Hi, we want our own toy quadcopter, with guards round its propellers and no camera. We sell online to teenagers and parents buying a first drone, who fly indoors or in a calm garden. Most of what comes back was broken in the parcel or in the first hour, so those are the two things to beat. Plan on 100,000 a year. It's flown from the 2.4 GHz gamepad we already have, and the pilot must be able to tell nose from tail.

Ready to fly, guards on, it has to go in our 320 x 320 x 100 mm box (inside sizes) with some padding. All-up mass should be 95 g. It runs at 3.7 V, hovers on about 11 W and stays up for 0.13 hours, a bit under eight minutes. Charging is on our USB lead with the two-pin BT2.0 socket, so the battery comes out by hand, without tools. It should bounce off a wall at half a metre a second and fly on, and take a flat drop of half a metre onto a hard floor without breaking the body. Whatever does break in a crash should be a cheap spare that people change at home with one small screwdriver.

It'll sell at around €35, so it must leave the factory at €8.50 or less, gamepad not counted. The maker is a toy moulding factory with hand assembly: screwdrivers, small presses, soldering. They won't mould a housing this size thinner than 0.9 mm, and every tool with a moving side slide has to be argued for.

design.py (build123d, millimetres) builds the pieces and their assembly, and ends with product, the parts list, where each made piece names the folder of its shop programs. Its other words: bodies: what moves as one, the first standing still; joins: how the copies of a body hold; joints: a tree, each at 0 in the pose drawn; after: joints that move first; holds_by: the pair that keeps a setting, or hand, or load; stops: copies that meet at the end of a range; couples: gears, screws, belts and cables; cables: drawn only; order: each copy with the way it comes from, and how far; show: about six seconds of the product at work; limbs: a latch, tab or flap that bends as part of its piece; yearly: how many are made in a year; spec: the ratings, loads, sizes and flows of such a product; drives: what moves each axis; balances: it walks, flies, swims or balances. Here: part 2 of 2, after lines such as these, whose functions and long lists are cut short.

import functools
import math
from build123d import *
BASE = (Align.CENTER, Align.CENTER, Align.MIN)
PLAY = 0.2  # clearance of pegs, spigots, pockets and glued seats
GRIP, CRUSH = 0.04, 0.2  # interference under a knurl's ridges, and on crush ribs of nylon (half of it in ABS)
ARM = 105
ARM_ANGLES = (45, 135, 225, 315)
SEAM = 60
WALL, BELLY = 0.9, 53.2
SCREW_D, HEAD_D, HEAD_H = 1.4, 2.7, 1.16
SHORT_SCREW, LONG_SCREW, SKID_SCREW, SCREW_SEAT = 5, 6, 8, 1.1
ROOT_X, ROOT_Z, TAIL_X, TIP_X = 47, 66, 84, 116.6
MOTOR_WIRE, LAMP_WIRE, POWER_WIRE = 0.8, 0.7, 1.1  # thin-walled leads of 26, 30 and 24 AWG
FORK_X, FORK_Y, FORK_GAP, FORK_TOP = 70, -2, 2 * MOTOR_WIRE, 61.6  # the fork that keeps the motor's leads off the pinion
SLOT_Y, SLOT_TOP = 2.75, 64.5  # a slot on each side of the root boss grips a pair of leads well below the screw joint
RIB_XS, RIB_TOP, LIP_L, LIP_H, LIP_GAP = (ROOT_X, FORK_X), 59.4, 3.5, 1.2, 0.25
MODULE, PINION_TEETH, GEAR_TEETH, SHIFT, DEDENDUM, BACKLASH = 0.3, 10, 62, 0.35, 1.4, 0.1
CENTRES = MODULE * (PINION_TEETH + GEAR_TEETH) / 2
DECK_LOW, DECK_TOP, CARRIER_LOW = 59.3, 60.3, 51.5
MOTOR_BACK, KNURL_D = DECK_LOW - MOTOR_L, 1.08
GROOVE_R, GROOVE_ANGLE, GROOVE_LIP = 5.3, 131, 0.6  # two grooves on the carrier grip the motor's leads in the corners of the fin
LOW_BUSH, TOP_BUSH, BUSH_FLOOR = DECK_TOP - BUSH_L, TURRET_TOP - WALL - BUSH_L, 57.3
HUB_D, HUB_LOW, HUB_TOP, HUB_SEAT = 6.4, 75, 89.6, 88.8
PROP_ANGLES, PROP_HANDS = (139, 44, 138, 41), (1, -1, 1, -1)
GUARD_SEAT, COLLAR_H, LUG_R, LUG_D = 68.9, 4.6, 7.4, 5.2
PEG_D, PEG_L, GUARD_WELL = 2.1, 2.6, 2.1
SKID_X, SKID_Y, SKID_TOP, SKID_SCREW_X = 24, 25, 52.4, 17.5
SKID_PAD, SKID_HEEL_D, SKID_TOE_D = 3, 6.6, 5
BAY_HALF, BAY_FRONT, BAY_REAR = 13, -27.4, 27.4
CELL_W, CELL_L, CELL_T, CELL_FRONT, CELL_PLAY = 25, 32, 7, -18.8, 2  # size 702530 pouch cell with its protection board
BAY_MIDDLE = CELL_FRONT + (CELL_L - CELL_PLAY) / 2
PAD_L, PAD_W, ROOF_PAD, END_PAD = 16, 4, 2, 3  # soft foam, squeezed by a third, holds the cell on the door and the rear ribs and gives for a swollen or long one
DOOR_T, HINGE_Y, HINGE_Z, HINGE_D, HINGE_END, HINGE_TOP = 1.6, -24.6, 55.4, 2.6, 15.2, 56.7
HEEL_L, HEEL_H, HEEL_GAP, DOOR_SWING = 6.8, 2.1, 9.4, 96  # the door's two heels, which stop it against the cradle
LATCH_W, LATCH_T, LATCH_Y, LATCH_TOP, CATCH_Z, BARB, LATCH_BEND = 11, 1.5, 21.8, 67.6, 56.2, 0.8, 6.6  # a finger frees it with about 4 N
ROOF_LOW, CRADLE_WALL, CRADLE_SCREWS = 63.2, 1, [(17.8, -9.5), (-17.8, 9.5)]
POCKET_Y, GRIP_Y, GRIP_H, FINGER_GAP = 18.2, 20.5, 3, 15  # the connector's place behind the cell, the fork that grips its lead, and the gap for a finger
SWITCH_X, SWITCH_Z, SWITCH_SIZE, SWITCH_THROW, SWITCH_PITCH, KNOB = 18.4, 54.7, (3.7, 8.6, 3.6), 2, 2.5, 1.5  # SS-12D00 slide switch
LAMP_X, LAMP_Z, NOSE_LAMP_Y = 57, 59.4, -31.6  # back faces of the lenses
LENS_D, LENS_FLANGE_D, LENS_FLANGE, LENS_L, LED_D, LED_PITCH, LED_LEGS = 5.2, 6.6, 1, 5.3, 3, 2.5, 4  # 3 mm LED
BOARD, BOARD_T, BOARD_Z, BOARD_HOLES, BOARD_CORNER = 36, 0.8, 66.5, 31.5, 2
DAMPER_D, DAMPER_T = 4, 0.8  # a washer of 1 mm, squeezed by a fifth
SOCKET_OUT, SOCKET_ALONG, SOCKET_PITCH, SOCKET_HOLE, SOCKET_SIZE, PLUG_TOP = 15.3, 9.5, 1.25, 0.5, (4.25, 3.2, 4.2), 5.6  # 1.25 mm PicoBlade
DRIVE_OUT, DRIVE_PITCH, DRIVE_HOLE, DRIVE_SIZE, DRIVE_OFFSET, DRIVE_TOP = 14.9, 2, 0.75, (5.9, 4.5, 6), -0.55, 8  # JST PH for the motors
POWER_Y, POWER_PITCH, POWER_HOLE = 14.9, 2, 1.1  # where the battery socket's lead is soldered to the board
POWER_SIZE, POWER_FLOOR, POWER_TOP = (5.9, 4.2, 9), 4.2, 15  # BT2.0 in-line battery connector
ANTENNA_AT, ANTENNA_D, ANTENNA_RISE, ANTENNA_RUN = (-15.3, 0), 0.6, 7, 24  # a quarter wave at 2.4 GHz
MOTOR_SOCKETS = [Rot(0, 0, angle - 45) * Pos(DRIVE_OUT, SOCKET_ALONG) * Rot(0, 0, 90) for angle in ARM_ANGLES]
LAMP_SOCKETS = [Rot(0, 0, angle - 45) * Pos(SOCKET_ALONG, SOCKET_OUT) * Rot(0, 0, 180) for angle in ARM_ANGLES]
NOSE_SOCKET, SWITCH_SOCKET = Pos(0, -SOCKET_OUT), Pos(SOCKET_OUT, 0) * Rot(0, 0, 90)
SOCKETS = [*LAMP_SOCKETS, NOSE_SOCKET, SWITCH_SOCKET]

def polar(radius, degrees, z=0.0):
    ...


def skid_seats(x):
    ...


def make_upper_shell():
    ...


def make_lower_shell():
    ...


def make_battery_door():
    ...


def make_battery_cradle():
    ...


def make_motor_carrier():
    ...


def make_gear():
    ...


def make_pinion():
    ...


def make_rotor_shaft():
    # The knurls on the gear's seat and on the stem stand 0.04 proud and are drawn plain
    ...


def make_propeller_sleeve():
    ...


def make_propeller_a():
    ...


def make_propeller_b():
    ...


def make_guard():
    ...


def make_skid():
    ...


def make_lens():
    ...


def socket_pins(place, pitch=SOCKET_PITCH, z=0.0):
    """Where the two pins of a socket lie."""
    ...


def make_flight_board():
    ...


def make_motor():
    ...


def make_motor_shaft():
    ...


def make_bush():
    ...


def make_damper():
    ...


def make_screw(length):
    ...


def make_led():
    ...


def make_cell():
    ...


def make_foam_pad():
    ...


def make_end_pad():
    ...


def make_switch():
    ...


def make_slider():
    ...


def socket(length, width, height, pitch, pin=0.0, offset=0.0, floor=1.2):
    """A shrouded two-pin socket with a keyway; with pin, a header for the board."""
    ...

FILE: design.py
def plug(length, width, height, top, offset=0.0, floor=1.2):
    """The keyed plug of that socket."""
    with BuildPart() as part:
        with Locations((0, offset, floor)):
            Box(length - 1 + GRIP, width - 1 + GRIP, top - floor, align=BASE)
            Box(1.1, width / 2, top - floor, align=(Align.CENTER, Align.MIN, Align.MIN))
        with Locations((0, offset, height + 0.1)):
            Box(length, width - 1, top - height - 0.1, align=BASE)
    return part.part


def make_socket():
    return socket(*SOCKET_SIZE, SOCKET_PITCH, SOCKET_HOLE - 0.1)


def make_plug():
    return plug(*SOCKET_SIZE, PLUG_TOP)


def make_motor_socket():
    return socket(*DRIVE_SIZE, DRIVE_PITCH, DRIVE_HOLE - 0.1, DRIVE_OFFSET)


def make_motor_plug():
    return plug(*DRIVE_SIZE, DRIVE_TOP, DRIVE_OFFSET)


def make_battery_socket():
    return socket(*POWER_SIZE, POWER_PITCH, floor=POWER_FLOOR)


def make_battery_plug():
    return plug(*POWER_SIZE, POWER_TOP, floor=POWER_FLOOR)


def make_antenna():
    with BuildPart() as wire:
        with BuildLine(Plane.XZ):
            FilletPolyline((0, -0.5), (0, BOARD_T + ANTENNA_RISE), (ANTENNA_RUN, BOARD_T + ANTENNA_RISE), radius=2)
        with BuildSketch(Plane.XY.offset(-0.5)):
            Circle(ANTENNA_D / 2)
        sweep()
    return wire.part


ARMS = [Rot(0, 0, angle) for angle in ARM_ANGLES]
PODS = [arm * Pos(ARM, 0) for arm in ARMS]
MOTORS = [pod * Pos(-CENTRES, 0) for pod in PODS]
PROPS = [Pos(polar(ARM, angle)) * Rot(0, 0, turn) for angle, turn in zip(ARM_ANGLES, PROP_ANGLES)]
OVER = Rot(180, 0, 0)
LAMPS = [*(arm * Pos(LAMP_X, 0, LAMP_Z) * OVER for arm in ARMS), Pos(0, NOSE_LAMP_Y, SEAM) * Rot(90, 0, 0)]
ON_BOARD = Pos(0, 0, BOARD_Z + BOARD_T)
POWER = Plane((POWER_TOP / 2, POCKET_Y, BELLY + DOOR_T + POWER_SIZE[1] / 2), x_dir=(0, -1, 0), z_dir=(-1, 0, 0)).location
BOARD_POSTS = GridLocations(BOARD_HOLES, BOARD_HOLES, 2, 2).locations

if __name__ == "__main__":
    guard, skid, lens, led = make_guard(), make_skid(), make_lens(), make_led()
    carrier, bush, shaft, gear, sleeve = make_motor_carrier(), make_bush(), make_rotor_shaft(), make_gear(), make_propeller_sleeve()
    motor, motor_shaft, pinion = make_motor(), make_motor_shaft(), make_pinion()
    propeller_a, propeller_b, damper = make_propeller_a(), make_propeller_b(), make_damper()
    short_screw, long_screw, skid_screw = make_screw(SHORT_SCREW), make_screw(LONG_SCREW), make_screw(SKID_SCREW)
    lead_socket, lead_plug, motor_socket, motor_plug = make_socket(), make_plug(), make_motor_socket(), make_motor_plug()
    assembly = Compound(children=[
        Location() * make_lower_shell(),  # Lower shell-1
        Location() * make_upper_shell(),  # Upper shell-1
        Location() * make_battery_door(),  # Battery door-1
        Location() * make_battery_cradle(),  # Battery cradle-1
        *[pod * carrier for pod in PODS],  # Motor carrier
        *[pod * Pos(0, 0, z) * bush for z in (LOW_BUSH, TOP_BUSH) for pod in PODS],  # Bush
        *[place * Pos(0, 0, DECK_LOW) * motor for place in MOTORS[::2]],  # Motor
        *[place * Pos(0, 0, DECK_LOW) * motor_shaft for place in MOTORS[::2]],  # Motor shaft
        *[place * Pos(0, 0, DECK_LOW) * motor for place in MOTORS[1::2]],  # Reverse motor
        *[place * Pos(0, 0, DECK_LOW) * motor_shaft for place in MOTORS[1::2]],  # Reverse motor shaft
        *[place * Rot(0, 0, 180 / PINION_TEETH) * pinion for place in MOTORS],  # Pinion
        *[pod * shaft for pod in PODS],  # Rotor shaft
        *[pod * gear for pod in PODS],  # Gear
        *[place * sleeve for place in PROPS],  # Propeller sleeve
        *[place * propeller_a for place in PROPS[::2]],  # Propeller A
        *[place * propeller_b for place in PROPS[1::2]],  # Propeller B
        *[pod * guard for pod in PODS[:2]],  # Guard
        *[pod * guard for pod in PODS[2:]],  # Front guard
        *[Rot(0, 0, turn) * Rot(90, 0, 0) * skid for turn in (90, -90)],  # Skid
        *[place * lens for place in LAMPS[:-1]],  # Lens
        LAMPS[-1] * lens,  # Nose lens-1
        *[place * Pos(0, 0, -1) * led for place in LAMPS],  # Lamp
        Pos(0, CELL_FRONT, BELLY + DOOR_T) * make_cell(),  # Battery-1
        Pos(0, BAY_MIDDLE, ROOF_LOW) * make_foam_pad(),  # Foam pad-1
        Pos(0, CELL_FRONT - CELL_PLAY, HINGE_TOP + 1.3 + PAD_W / 2) * Rot(90, 0, 0) * make_end_pad(),  # End pad-1
        Pos(SWITCH_X, 0, SWITCH_Z) * make_switch(),  # Power switch-1
        Pos(SWITCH_X, -SWITCH_THROW / 2, SWITCH_Z) * make_slider(),  # Switch slider-1
        Pos(0, 0, BOARD_Z) * make_flight_board(),  # Flight board-1
        Pos(*ANTENNA_AT, BOARD_Z) * make_antenna(),  # Antenna-1
        *[place * Pos(0, 0, BOARD_Z - DAMPER_T) * damper for place in BOARD_POSTS],  # Rubber washer
        *[ON_BOARD * place * lead_socket for place in SOCKETS],  # Socket
        *[ON_BOARD * place * lead_plug for place in SOCKETS],  # Plug
        *[ON_BOARD * place * motor_socket for place in MOTOR_SOCKETS],  # Motor socket
        *[ON_BOARD * place * motor_plug for place in MOTOR_SOCKETS],  # Motor plug
        POWER * make_battery_socket(),  # Battery socket-1
        POWER * make_battery_plug(),  # Battery plug-1
        *[arm * Pos(ROOT_X, 0, ROOT_Z - SCREW_SEAT) * OVER * short_screw for arm in ARMS],  # Shell screw
        *[arm * Pos(x, 0, DECK_LOW - SCREW_SEAT) * OVER * long_screw for x in (TAIL_X, TIP_X) for arm in ARMS],  # Pod screw
        *[Pos(*at, ROOF_LOW + CRADLE_WALL) * short_screw for at in CRADLE_SCREWS],  # Cradle screw
        *[ON_BOARD * place * short_screw for place in BOARD_POSTS],  # Board screw
        *[Pos(*at, SKID_TOP - SKID_PAD) * OVER * skid_screw for at in skid_seats(SKID_SCREW_X)],  # Skid screw
        *[pod * Pos(LUG_R, 0, GUARD_SEAT + COLLAR_H - GUARD_WELL) * long_screw for pod in PODS],  # Guard screw
        *[place * Pos(0, 0, HUB_SEAT) * long_screw for place in PROPS],  # Propeller screw
    ])


def copies(name, count, first=1):
    return [f"{name}-{k}" for k in range(first, first + count)]


def put(names, way, travel):
    return {"put": names, "from": way, "travel": travel}


def lead(finish, points, d=LAMP_WIRE, place=Location()):
    """A wire through (point, direction) pairs."""
    turn = Rot(*place.orientation)
    return {"d": d, "finish": finish, "through": [["frame", list((place * Pos(p)).position), list((turn * Pos(way)).position)] for p, way in points]}


UP, DOWN = (0, 0, 1), (0, 0, -1)
PLUG_Z = BOARD_Z + BOARD_T + PLUG_TOP


def to_plug(end, y):
    """The end of a wire in the first arm: through the slot beside the root boss at y, up over the board's corner and down into its plug."""
    end, low = ARMS[0].inverse() * ON_BOARD * Pos(end), RIB_TOP + 0.6
    x, z = end.position.X, end.position.Z
    slot = [((ROOT_X + 2, y, low), (-1, 0, 0)), ((ROOT_X - 2, y, low), (-1, 0, 0))]
    return [*slot, ((ROOT_X - 12, y, low + 6), (-1, 0, 1)), ((x + 8, y, z + 0.4), (-1, 0, 0.8)), ((x + 2.8, end.position.Y, z + 2.7), (-1, 0, 0)), (tuple(end.position), DOWN)]


def motor_lead(k, pin):
    """Pin 0 is plus. A reverse motor has it on the other brush."""
    side, x, back = (2 * pin - 1) * PROP_HANDS[k], ARM - CENTRES, MOTOR_BACK
    groove = Vector(x, 0) + polar(GROOVE_R, side * GROOVE_ANGLE)
    fork, slot = FORK_Y + side * MOTOR_WIRE / 2, side * MOTOR_WIRE / 2 - SLOT_Y - MOTOR_WIRE
    way = [
        ((x + 1.4, side * 1.1, back), DOWN), ((x - 0.9, side * 2.2, back - 2.7), (-0.88, side * 0.45, 0)), ((x - 3.3, side * 3.4, back), UP),
        ((groove.X, groove.Y, CARRIER_LOW), UP), ((groove.X, groove.Y, DECK_TOP), UP), ((groove.X - 3, groove.Y, DECK_TOP + 3), (-1, 0, 0)),
        ((TAIL_X - 3, side * 3.6, SEAM + 1.8), (-1, -0.25 * side, -0.3)), ((FORK_X + 2, fork, SEAM), (-1, 0, 0)), ((FORK_X - 1, fork, SEAM), (-1, 0, 0)),
        ((LAMP_X + 2, slot, SEAM), (-1, 0, 0)),
    ]
    colour = {1: ("red", "blue"), -1: ("white", "black")}[PROP_HANDS[k]][pin]
    return lead(f"{colour} plastic", way + to_plug(socket_pins(MOTOR_SOCKETS[0], DRIVE_PITCH, DRIVE_TOP)[pin], slot), MOTOR_WIRE, ARMS[k])


def lamp_lead(k, pin):
    x, z, y = LAMP_X + (pin - 0.5) * LED_PITCH, LAMP_Z + 1 + LED_LEGS, 4.8 + pin
    slot = SLOT_Y + (pin + 0.5) * LAMP_WIRE
    way = [((x, 0, z), UP), ((x, y / 2, z + y / 2), (0, 1, 0)), ((x, y, z), DOWN), ((x - 3.6, y - 1, SEAM + 0.2), (-1, -0.25, -0.1))]
    return lead(("red plastic", "black plastic")[pin], way + to_plug(socket_pins(LAMP_SOCKETS[0], z=PLUG_TOP)[pin], slot), place=ARMS[k])


def nose_lead(pin):
    end, x, y = socket_pins(NOSE_SOCKET, z=PLUG_Z)[pin], (pin - 0.5) * LED_PITCH, NOSE_LAMP_Y + 1 + LED_LEGS
    way = [((x, y, SEAM), (0, 1, 0)), ((x, y + 3.5, SEAM + 4), UP), ((end.X, end.Y - 6.4, PLUG_Z - 1), (0, 0.2, 1)), ((end.X, end.Y - 3, PLUG_Z + 2.8), (0, 1, 0)), (tuple(end), DOWN)]
    return lead(("red plastic", "black plastic")[pin], way)


def switch_lead(pin):
    end = socket_pins(SWITCH_SOCKET, z=PLUG_Z)[pin]
    way = [((SWITCH_X, pin * SWITCH_PITCH, SWITCH_Z + SWITCH_SIZE[2] + 2.5), UP), ((end.X + 5.4, end.Y, PLUG_Z - 0.4), UP), ((end.X + 2.7, end.Y, PLUG_Z + 2.6), (-1, 0, 0)), (tuple(end), DOWN)]
    return lead("red plastic", way)


def battery_lead(pin):
    """The cell's own lead, about 30 mm long, looped over its plug."""
    end, y, top = socket_pins(POWER, POWER_PITCH, POWER_TOP)[pin], POCKET_Y - 1.3 * pin, BOARD_Z - 2.2
    way = [((5.6 - 1.6 * pin, CELL_FRONT + CELL_L, ROOF_LOW - 3), (0, 1, 0)), ((0.6 - 0.4 * pin, y, top - 2.6), (-1, 0, 0.4)), ((end.X, y, top), (-1, 0, 0))]
    way += [((end.X - 3.8, (y + end.Y) / 2, (top + end.Z) / 2), (0, 0.2, -1)), (tuple(end), (1, 0, 0))]
    return lead(("red plastic", "black plastic")[pin], way, POWER_WIRE)


def socket_lead(pin):
    """The battery socket's lead: from the board through the cradle's fork, and 35 mm free beyond it, so that the socket comes right out of the belly."""
    start, end = socket_pins(ON_BOARD * Pos(0, POWER_Y), POWER_PITCH)[pin], socket_pins(POWER, POWER_PITCH)[pin]
    fork, low, high = -BAY_HALF - PLAY - CRADLE_WALL / 2, ROOF_LOW + CRADLE_WALL + (1.55 - pin) * POWER_WIRE, BOARD_Z + 6.4 + pin * POWER_WIRE
    way = [(tuple(start), UP), ((start.X - 1.4, POWER_Y + 3.6, high - 0.9), (-0.7, 1, 0.3)), ((start.X - 6, GRIP_Y, high), (-1, 0, 0)), ((fork - 0.5, GRIP_Y, high), (-1, 0, 0))]
    way += [((fork - 0.5 - (high - low) / 2, GRIP_Y, (high + low) / 2), DOWN), ((fork - 0.5, GRIP_Y, low), (1, 0, 0)), ((end.X, GRIP_Y, low), (1, 0, 0))]
    way += [((end.X + (low - end.Z) / 2, (GRIP_Y + end.Y) / 2, (low + end.Z) / 2), (0, -0.2, -1)), (tuple(end), (-1, 0, 0))]
    return lead(("red plastic", "black plastic")[pin], way, POWER_WIRE)


RED, BLACK = "#e8141c plastic", "#26262a plastic"
MOTOR_NAME = "816 coreless DC motor, {}, 8 x 16.5 mm, knurled 1 mm shaft, 3.7 V, 50000 rpm, 1.2 A"
MOTOR_KINDS = {"Motor": "clockwise, red and blue leads", "Reverse motor": "anticlockwise, white and black leads"}  # seen from the pinion
SWITCH_NAME = "slide switch SS-12D00, 0.5 A, with detent"
NUMBERS = (1, 2, 3, 4)
PROPELLERS = ("Propeller A-1", "Propeller B-1", "Propeller A-2", "Propeller B-2")
CANS = ("Motor-1", "Reverse motor-1", "Motor-2", "Reverse motor-2")
ARMATURES = [can.replace("-", " shaft-") for can in CANS]
LENSES = [*copies("Lens", 4), "Nose lens-1"]

product = {
    "name": "Toy quadcopter",
    "yearly": 100000,
    "pieces": {
        "Lower shell": {"folder": "lower_shell", "material": "ABS", "finish": RED},
        "Upper shell": {"folder": "upper_shell", "material": "ABS", "finish": RED},
        "Battery door": {"folder": "battery_door", "material": "ABS", "finish": RED},
        "Battery cradle": {"folder": "battery_cradle", "material": "ABS", "finish": BLACK},
        "Motor carrier": {"folder": "motor_carrier", "material": "PA6", "finish": BLACK},
        "Pinion": {"folder": "pinion", "material": "PA6", "finish": "white plastic"},
        "Gear": {"folder": "gear", "material": "acetal (POM)", "finish": "white plastic"},
        "Rotor shaft": {"folder": "rotor_shaft", "material": "stainless steel 420", "finish": "stainless steel"},
        "Propeller sleeve": {"folder": "propeller_sleeve", "material": "acetal (POM)", "finish": BLACK},
        "Propeller A": {"folder": "propeller_a", "material": "PP", "finish": "#3c3d42 plastic"},
        "Propeller B": {"folder": "propeller_b", "material": "PP", "finish": "#3c3d42 plastic"},
        "Guard": {"folder": "guard", "material": "PP", "finish": BLACK},
        "Front guard": {"folder": "guard", "material": "PP", "finish": "white plastic"},
        "Skid": {"folder": "skid", "material": "PP", "finish": BLACK},
        "Lens": {"folder": "lens", "material": "PC", "finish": "clear"},
        "Nose lens": {"folder": "lens", "material": "PC", "finish": "#e8141c clear"},
        "Flight board": {"folder": "flight_board", "material": "FR4", "finish": "green plastic"},
        **{name: {"bought": MOTOR_NAME.format(kind), "material": "steel", "finish": "chrome", "grams": 4.08} for name, kind in MOTOR_KINDS.items()},
        **{f"{name} shaft": {"bought": MOTOR_NAME.format(kind), "material": "steel", "finish": "steel", "grams": 0.12} for name, kind in MOTOR_KINDS.items()},
        "Bush": {"bought": "oil-filled sintered bronze bush 2 x 4 x 2", "material": "sintered bronze", "finish": "bronze", "grams": 0.13},
        "Lamp": {"bought": "LED 3", "finish": "clear", "grams": 0.12},
        "Battery": {"bought": "lithium polymer cell 702530, 3.7 V 400 mAh 25C, two leads, with a protection board that has a 10 A cut-off and its own thermistor", "finish": "aluminium", "grams": 11},
        **{name: {"bought": f"self-adhesive soft polyurethane foam pad {PAD_L} x {PAD_W} x {thick}", "material": "foam", "finish": "black rubber", "grams": 0.01} for name, thick in (("Foam pad", ROOF_PAD), ("End pad", END_PAD))},
        "Power switch": {"bought": SWITCH_NAME, "finish": "steel", "grams": 0.25},
        "Switch slider": {"bought": SWITCH_NAME, "finish": "black plastic", "grams": 0.05},
        "Antenna": {"bought": "2.4 GHz wire antenna, tinned copper 0.6 x 31", "material": "copper", "finish": "tin", "grams": 0.08},
        "Rubber washer": {"bought": "silicone washer 1.5 x 4 x 1", "material": "silicone", "finish": "black rubber", "grams": 0.01},
        "Socket": {"bought": "PicoBlade connector 53047-0210, header, 2 pins, 1.25 mm, 1 A", "material": "PA6", "finish": "white plastic", "grams": 0.06},
        "Plug": {"bought": "PicoBlade connector 51021-0200, keyed plug with crimp terminals, 1 A", "material": "PA6", "finish": "white plastic", "grams": 0.04},
        "Motor socket": {"bought": "JST PH connector B2B-PH-K-S, header, 2 pins, 2 mm, 2 A", "material": "PA6", "finish": "white plastic", "grams": 0.12},
        "Motor plug": {"bought": "JST PH connector PHR-2, keyed plug with crimp terminals, 2 A", "material": "PA6", "finish": "white plastic", "grams": 0.1},
        "Battery socket": {"bought": "BT2.0 connector, in-line socket with two 1 mm pins on a 70 mm lead, 9 A", "material": "PA6", "finish": "white plastic", "grams": 0.22},
        "Battery plug": {"bought": "BT2.0 connector, keyed plug with two terminals, 9 A", "material": "PA6", "finish": "white plastic", "grams": 0.2},
        **{name: {"bought": f"TAPPING {SCREW_D}x{SHORT_SCREW}"} for name in ("Shell screw", "Cradle screw", "Board screw")},
        "Skid screw": {"bought": f"TAPPING {SCREW_D}x{SKID_SCREW}"},
        **{name: {"bought": f"TAPPING {SCREW_D}x{LONG_SCREW}"} for name in ("Pod screw", "Guard screw", "Propeller screw")},
    },
    "bodies": {
        "frame": ["Lower shell-1"],
        **{f"rotor {k}": [f"Rotor shaft-{k}", f"Gear-{k}", f"Propeller sleeve-{k}", PROPELLERS[k - 1], f"Propeller screw-{k}"] for k in NUMBERS},
        **{f"armature {k}": [ARMATURES[k - 1], f"Pinion-{k}"] for k in NUMBERS},
        "door": ["Battery door-1"],
        "slider": ["Switch slider-1"],
    },
    "joins": [
        # Bushes and motors sit on crush ribs against a shoulder; the shaft's collar, the gear's hub and a rib in the fin keep them from backing out.
        *([name, f"Motor carrier-{k}", "press"] for k in NUMBERS for name in (f"Bush-{k}", CANS[k - 1])),
        *([bush, "Upper shell-1", "press"] for bush in copies("Bush", 4, 5)),
        # Gear, sleeve and pinion sit on knurls: the gear against the collar, the others against the shaft's end.
        # Each propeller is driven by the sleeve's flat; its screw only holds it down.
        *([f"{name}-{k}", f"Rotor shaft-{k}", "press"] for k in NUMBERS for name in ("Gear", "Propeller sleeve")),
        *([f"Pinion-{k}", ARMATURES[k - 1], "press"] for k in NUMBERS),
        *([lens, "Lower shell-1", "glue"] for lens in LENSES),
        *([lamp, lens, "glue"] for lamp, lens in zip(copies("Lamp", len(LAMPS)), LENSES)),
        *([pad, "Battery cradle-1", "glue"] for pad in ("Foam pad-1", "End pad-1")),
        *([name, "Flight board-1", "solder"] for name in (*copies("Socket", len(SOCKETS)), *copies("Motor socket", 4), "Antenna-1")),
        # The plugs are held by their contacts' springs and a friction lock, and pull out by hand
        *([a, b, "press"] for a, b in zip(copies("Plug", len(SOCKETS)), copies("Socket", len(SOCKETS)))),
        *([f"Motor plug-{k}", f"Motor socket-{k}", "press"] for k in NUMBERS),
        ["Battery plug-1", "Battery socket-1", "press"],
    ],
    "joints": [
        *({"name": f"rotor {k}", "type": "hinge", "on": "frame", "moves": f"rotor {k}", "at": list((PODS[k - 1] * Pos(0, 0, DECK_LOW)).position), "axis": [0, 0, PROP_HANDS[k - 1]]} for k in NUMBERS),
        *({"name": f"motor {k}", "type": "hinge", "on": "frame", "moves": f"armature {k}", "at": list((MOTORS[k - 1] * Pos(0, 0, DECK_LOW)).position), "axis": [0, 0, PROP_HANDS[k - 1]]} for k in NUMBERS),
        {"name": "door", "type": "hinge", "on": "frame", "moves": "door", "at": [0, HINGE_Y, HINGE_Z], "axis": [-1, 0, 0], "range": [0, DOOR_SWING], "after": {"latch": LATCH_BEND}, "holds_by": ["latch", "Lower shell-1"]},
        {"name": "power", "type": "slide", "on": "frame", "moves": "slider", "at": [SWITCH_X, 0, SWITCH_Z], "axis": [0, 1, 0], "range": [0, SWITCH_THROW], "holds_by": ["Switch slider-1", "Power switch-1"]},
    ],
    # The latch is a hairpin spring: both its legs bend, not the outer one alone
    "limbs": [{"name": "latch", "of": "Battery door-1", "box": [[-LATCH_W / 2 - 0.4, LATCH_Y + LATCH_T + 0.7, BELLY - 2], [LATCH_W / 2 + 0.4, BAY_REAR + BARB + 0.4, LATCH_TOP - LATCH_T - 0.2]], "at": [0, BAY_REAR - 2.1, LATCH_TOP - LATCH_T - 0.2], "axis": [-1, 0, 0], "range": [0, LATCH_BEND]}],
    "stops": [
        {"joint": "door", "at": 0, "between": ["Battery door-1", "Battery cradle-1"]},
        {"joint": "door", "at": DOOR_SWING, "between": ["Battery door-1", "Battery cradle-1"]},
        *({"joint": "power", "at": at, "between": ["Switch slider-1", "Power switch-1"]} for at in (0, SWITCH_THROW)),
    ],
    "couples": [{"follows": f"motor {k}", "drive": f"rotor {k}", "ratio": -GEAR_TEETH / PINION_TEETH, "between": [f"Pinion-{k}", f"Gear-{k}"]} for k in NUMBERS],
    # The motor gives 0.68 mN m an ampere above 0.15 A, through 62 : 10 at 90 %. Hovering takes 3 mN m at 4500 rpm and 0.95 A.
    # Full throttle on a charged cell is 5.4 mN m at 6000 rpm and 1.6 A, and lifts 1.7 times the weight.
    "drives": [{"joint": f"rotor {k}", "by": [CANS[k - 1], ARMATURES[k - 1]], "rated": 0.0039, "peak": 0.0054, "speed": 36000, "brake": False} for k in NUMBERS],
    "balances": True,
    # Rails: VBAT, 3.7 V from the cell, 3.1 A hovering, 6.4 A at full throttle and 7.3 A at most, by the BT2.0 connector and its 24 AWG lead to J1.
    #        +3V0, 40 mA from the regulator U4, which the power switch feeds through J11.
    # Motors 1 to 4: VBAT and the low-side MOSFETs Q1 to Q4 with flywheel diodes, by two 26 AWG leads each to the 2 A sockets J2 to J5.
    #        The clockwise motors turn the A propellers, and the reverse motors the B propellers.
    #        Each MOSFET stands on a 30 milliohm shunt that the controller reads. It holds each motor to 1.8 A (a stalled one would take 4 A),
    #        and stops all four when one stays at that limit for 0.3 s: a blocked rotor, whose winding has then warmed by about 1 K.
    # Arm lamps (J6 to J9) and nose lamp (J10): VBAT through a resistor each, switched by Q5, by two 30 AWG leads each.
    # Sensors: the six-axis motion sensor U2 (I2C) and the radio U3 (SPI) sit on the board. There are no brakes or encoders.
    # Stop: the controller cuts the gates at low throttle, loss of radio or a blocked rotor; the power switch leaves them to their pull-down resistors.
    # The controller's firmware is loaded through four test pads and is no part of this design
    # The cell's protection board is the fuse against a short. The cell is charged outside the aircraft.
    "cables": [
        *(wire(k, pin) for wire in (motor_lead, lamp_lead) for k in range(4) for pin in (0, 1)),
        *(wire(pin) for wire in (nose_lead, switch_lead, battery_lead, socket_lead) for pin in (0, 1)),
    ],
    "order": [
        {"put": ["Lower shell-1"]},
        put(copies("Lens", 4), UP, 15),
        put(copies("Lamp", 4), UP, 15),
        put(["Battery door-1"], UP, 20),
        {"group": "nose lamp", "steps": [{"put": ["Nose lens-1"]}, put(["Lamp-5"], (0, 1, 0), 8)]},
        put(["@nose lamp"], UP, 15),
        put(["Power switch-1", "Switch slider-1"], UP, 20),
        # The cell really goes in last, from below through the open door, and is plugged in outside the belly
        put(["Battery-1"], UP, 20),
        {"group": "connector", "steps": [{"put": ["Battery socket-1"]}, put(["Battery plug-1"], (-1, 0, 0), 8)]},
        put(["@connector"], UP, 20),
        {"group": "cradle", "steps": [{"put": ["Battery cradle-1"]}, put(["Foam pad-1"], DOWN, 12), put(["End pad-1"], (0, 1, 0), 4)]},
        put(["@cradle"], UP, 20),
        put(copies("Cradle screw", 2), UP, 10),
        *(step for k in NUMBERS for step in (
            {"group": f"geared motor {k}", "steps": [{"put": [CANS[k - 1], ARMATURES[k - 1]]}, put([f"Pinion-{k}"], UP, 6)]},
            # The motor's leads are folded up and pressed into the carrier's grooves before the drive goes into its fin.
            {"group": f"drive {k}", "steps": [{"put": [f"Motor carrier-{k}"]}, put([f"Bush-{k}"], UP, 5), put([f"@geared motor {k}"], DOWN, 16)]},
            put([f"@drive {k}"], UP, 30),
            {"group": f"geared shaft {k}", "steps": [{"put": [f"Rotor shaft-{k}"]}, put([f"Gear-{k}"], UP, 24)]},
            put([f"@geared shaft {k}"], UP, 12),
        )),
        put(copies("Rubber washer", 4), UP, 5),
        {"group": "board", "steps": [{"put": ["Flight board-1"]}, put([*copies("Socket", len(SOCKETS)), *copies("Motor socket", 4), "Antenna-1"], UP, 8)]},
        put(["@board"], UP, 20),
        put(copies("Board screw", 4), UP, 12),
        put([*copies("Plug", len(SOCKETS)), *copies("Motor plug", 4)], UP, 10),
        {"group": "top", "steps": [{"put": ["Upper shell-1"]}, put(copies("Bush", 4, 5), DOWN, 15)]},
        put(["@top"], UP, 32),
        put([*copies("Shell screw", 4), *copies("Pod screw", 8)], DOWN, 35),
        put(copies("Propeller sleeve", 4), UP, 10),
        put([*copies("Guard", 2), *copies("Front guard", 2)], UP, 25),
        put(copies("Guard screw", 4), UP, 25),
        put(list(PROPELLERS), UP, 16),
        put(copies("Propeller screw", 4), UP, 10),
        put(copies("Skid", 2), DOWN, 20),
        put(copies("Skid screw", 4), DOWN, 60),
    ],
    "show": [
        {"move": {"power": SWITCH_THROW}, "seconds": 0.5},
        {"light": True, "seconds": 0.5},
        {"move": {f"rotor {k}": 360 for k in NUMBERS}, "seconds": 1.5},
        {"move": {f"rotor {k}": 2880 for k in NUMBERS}, "seconds": 3.5, "steady": True},
    ],
    "spec": {
        "size": [290, 290, 90],
        "grams": 95,
        "volts": 3.7,
        "watts": 11,
        "run_hours": 0.13,
    },
}
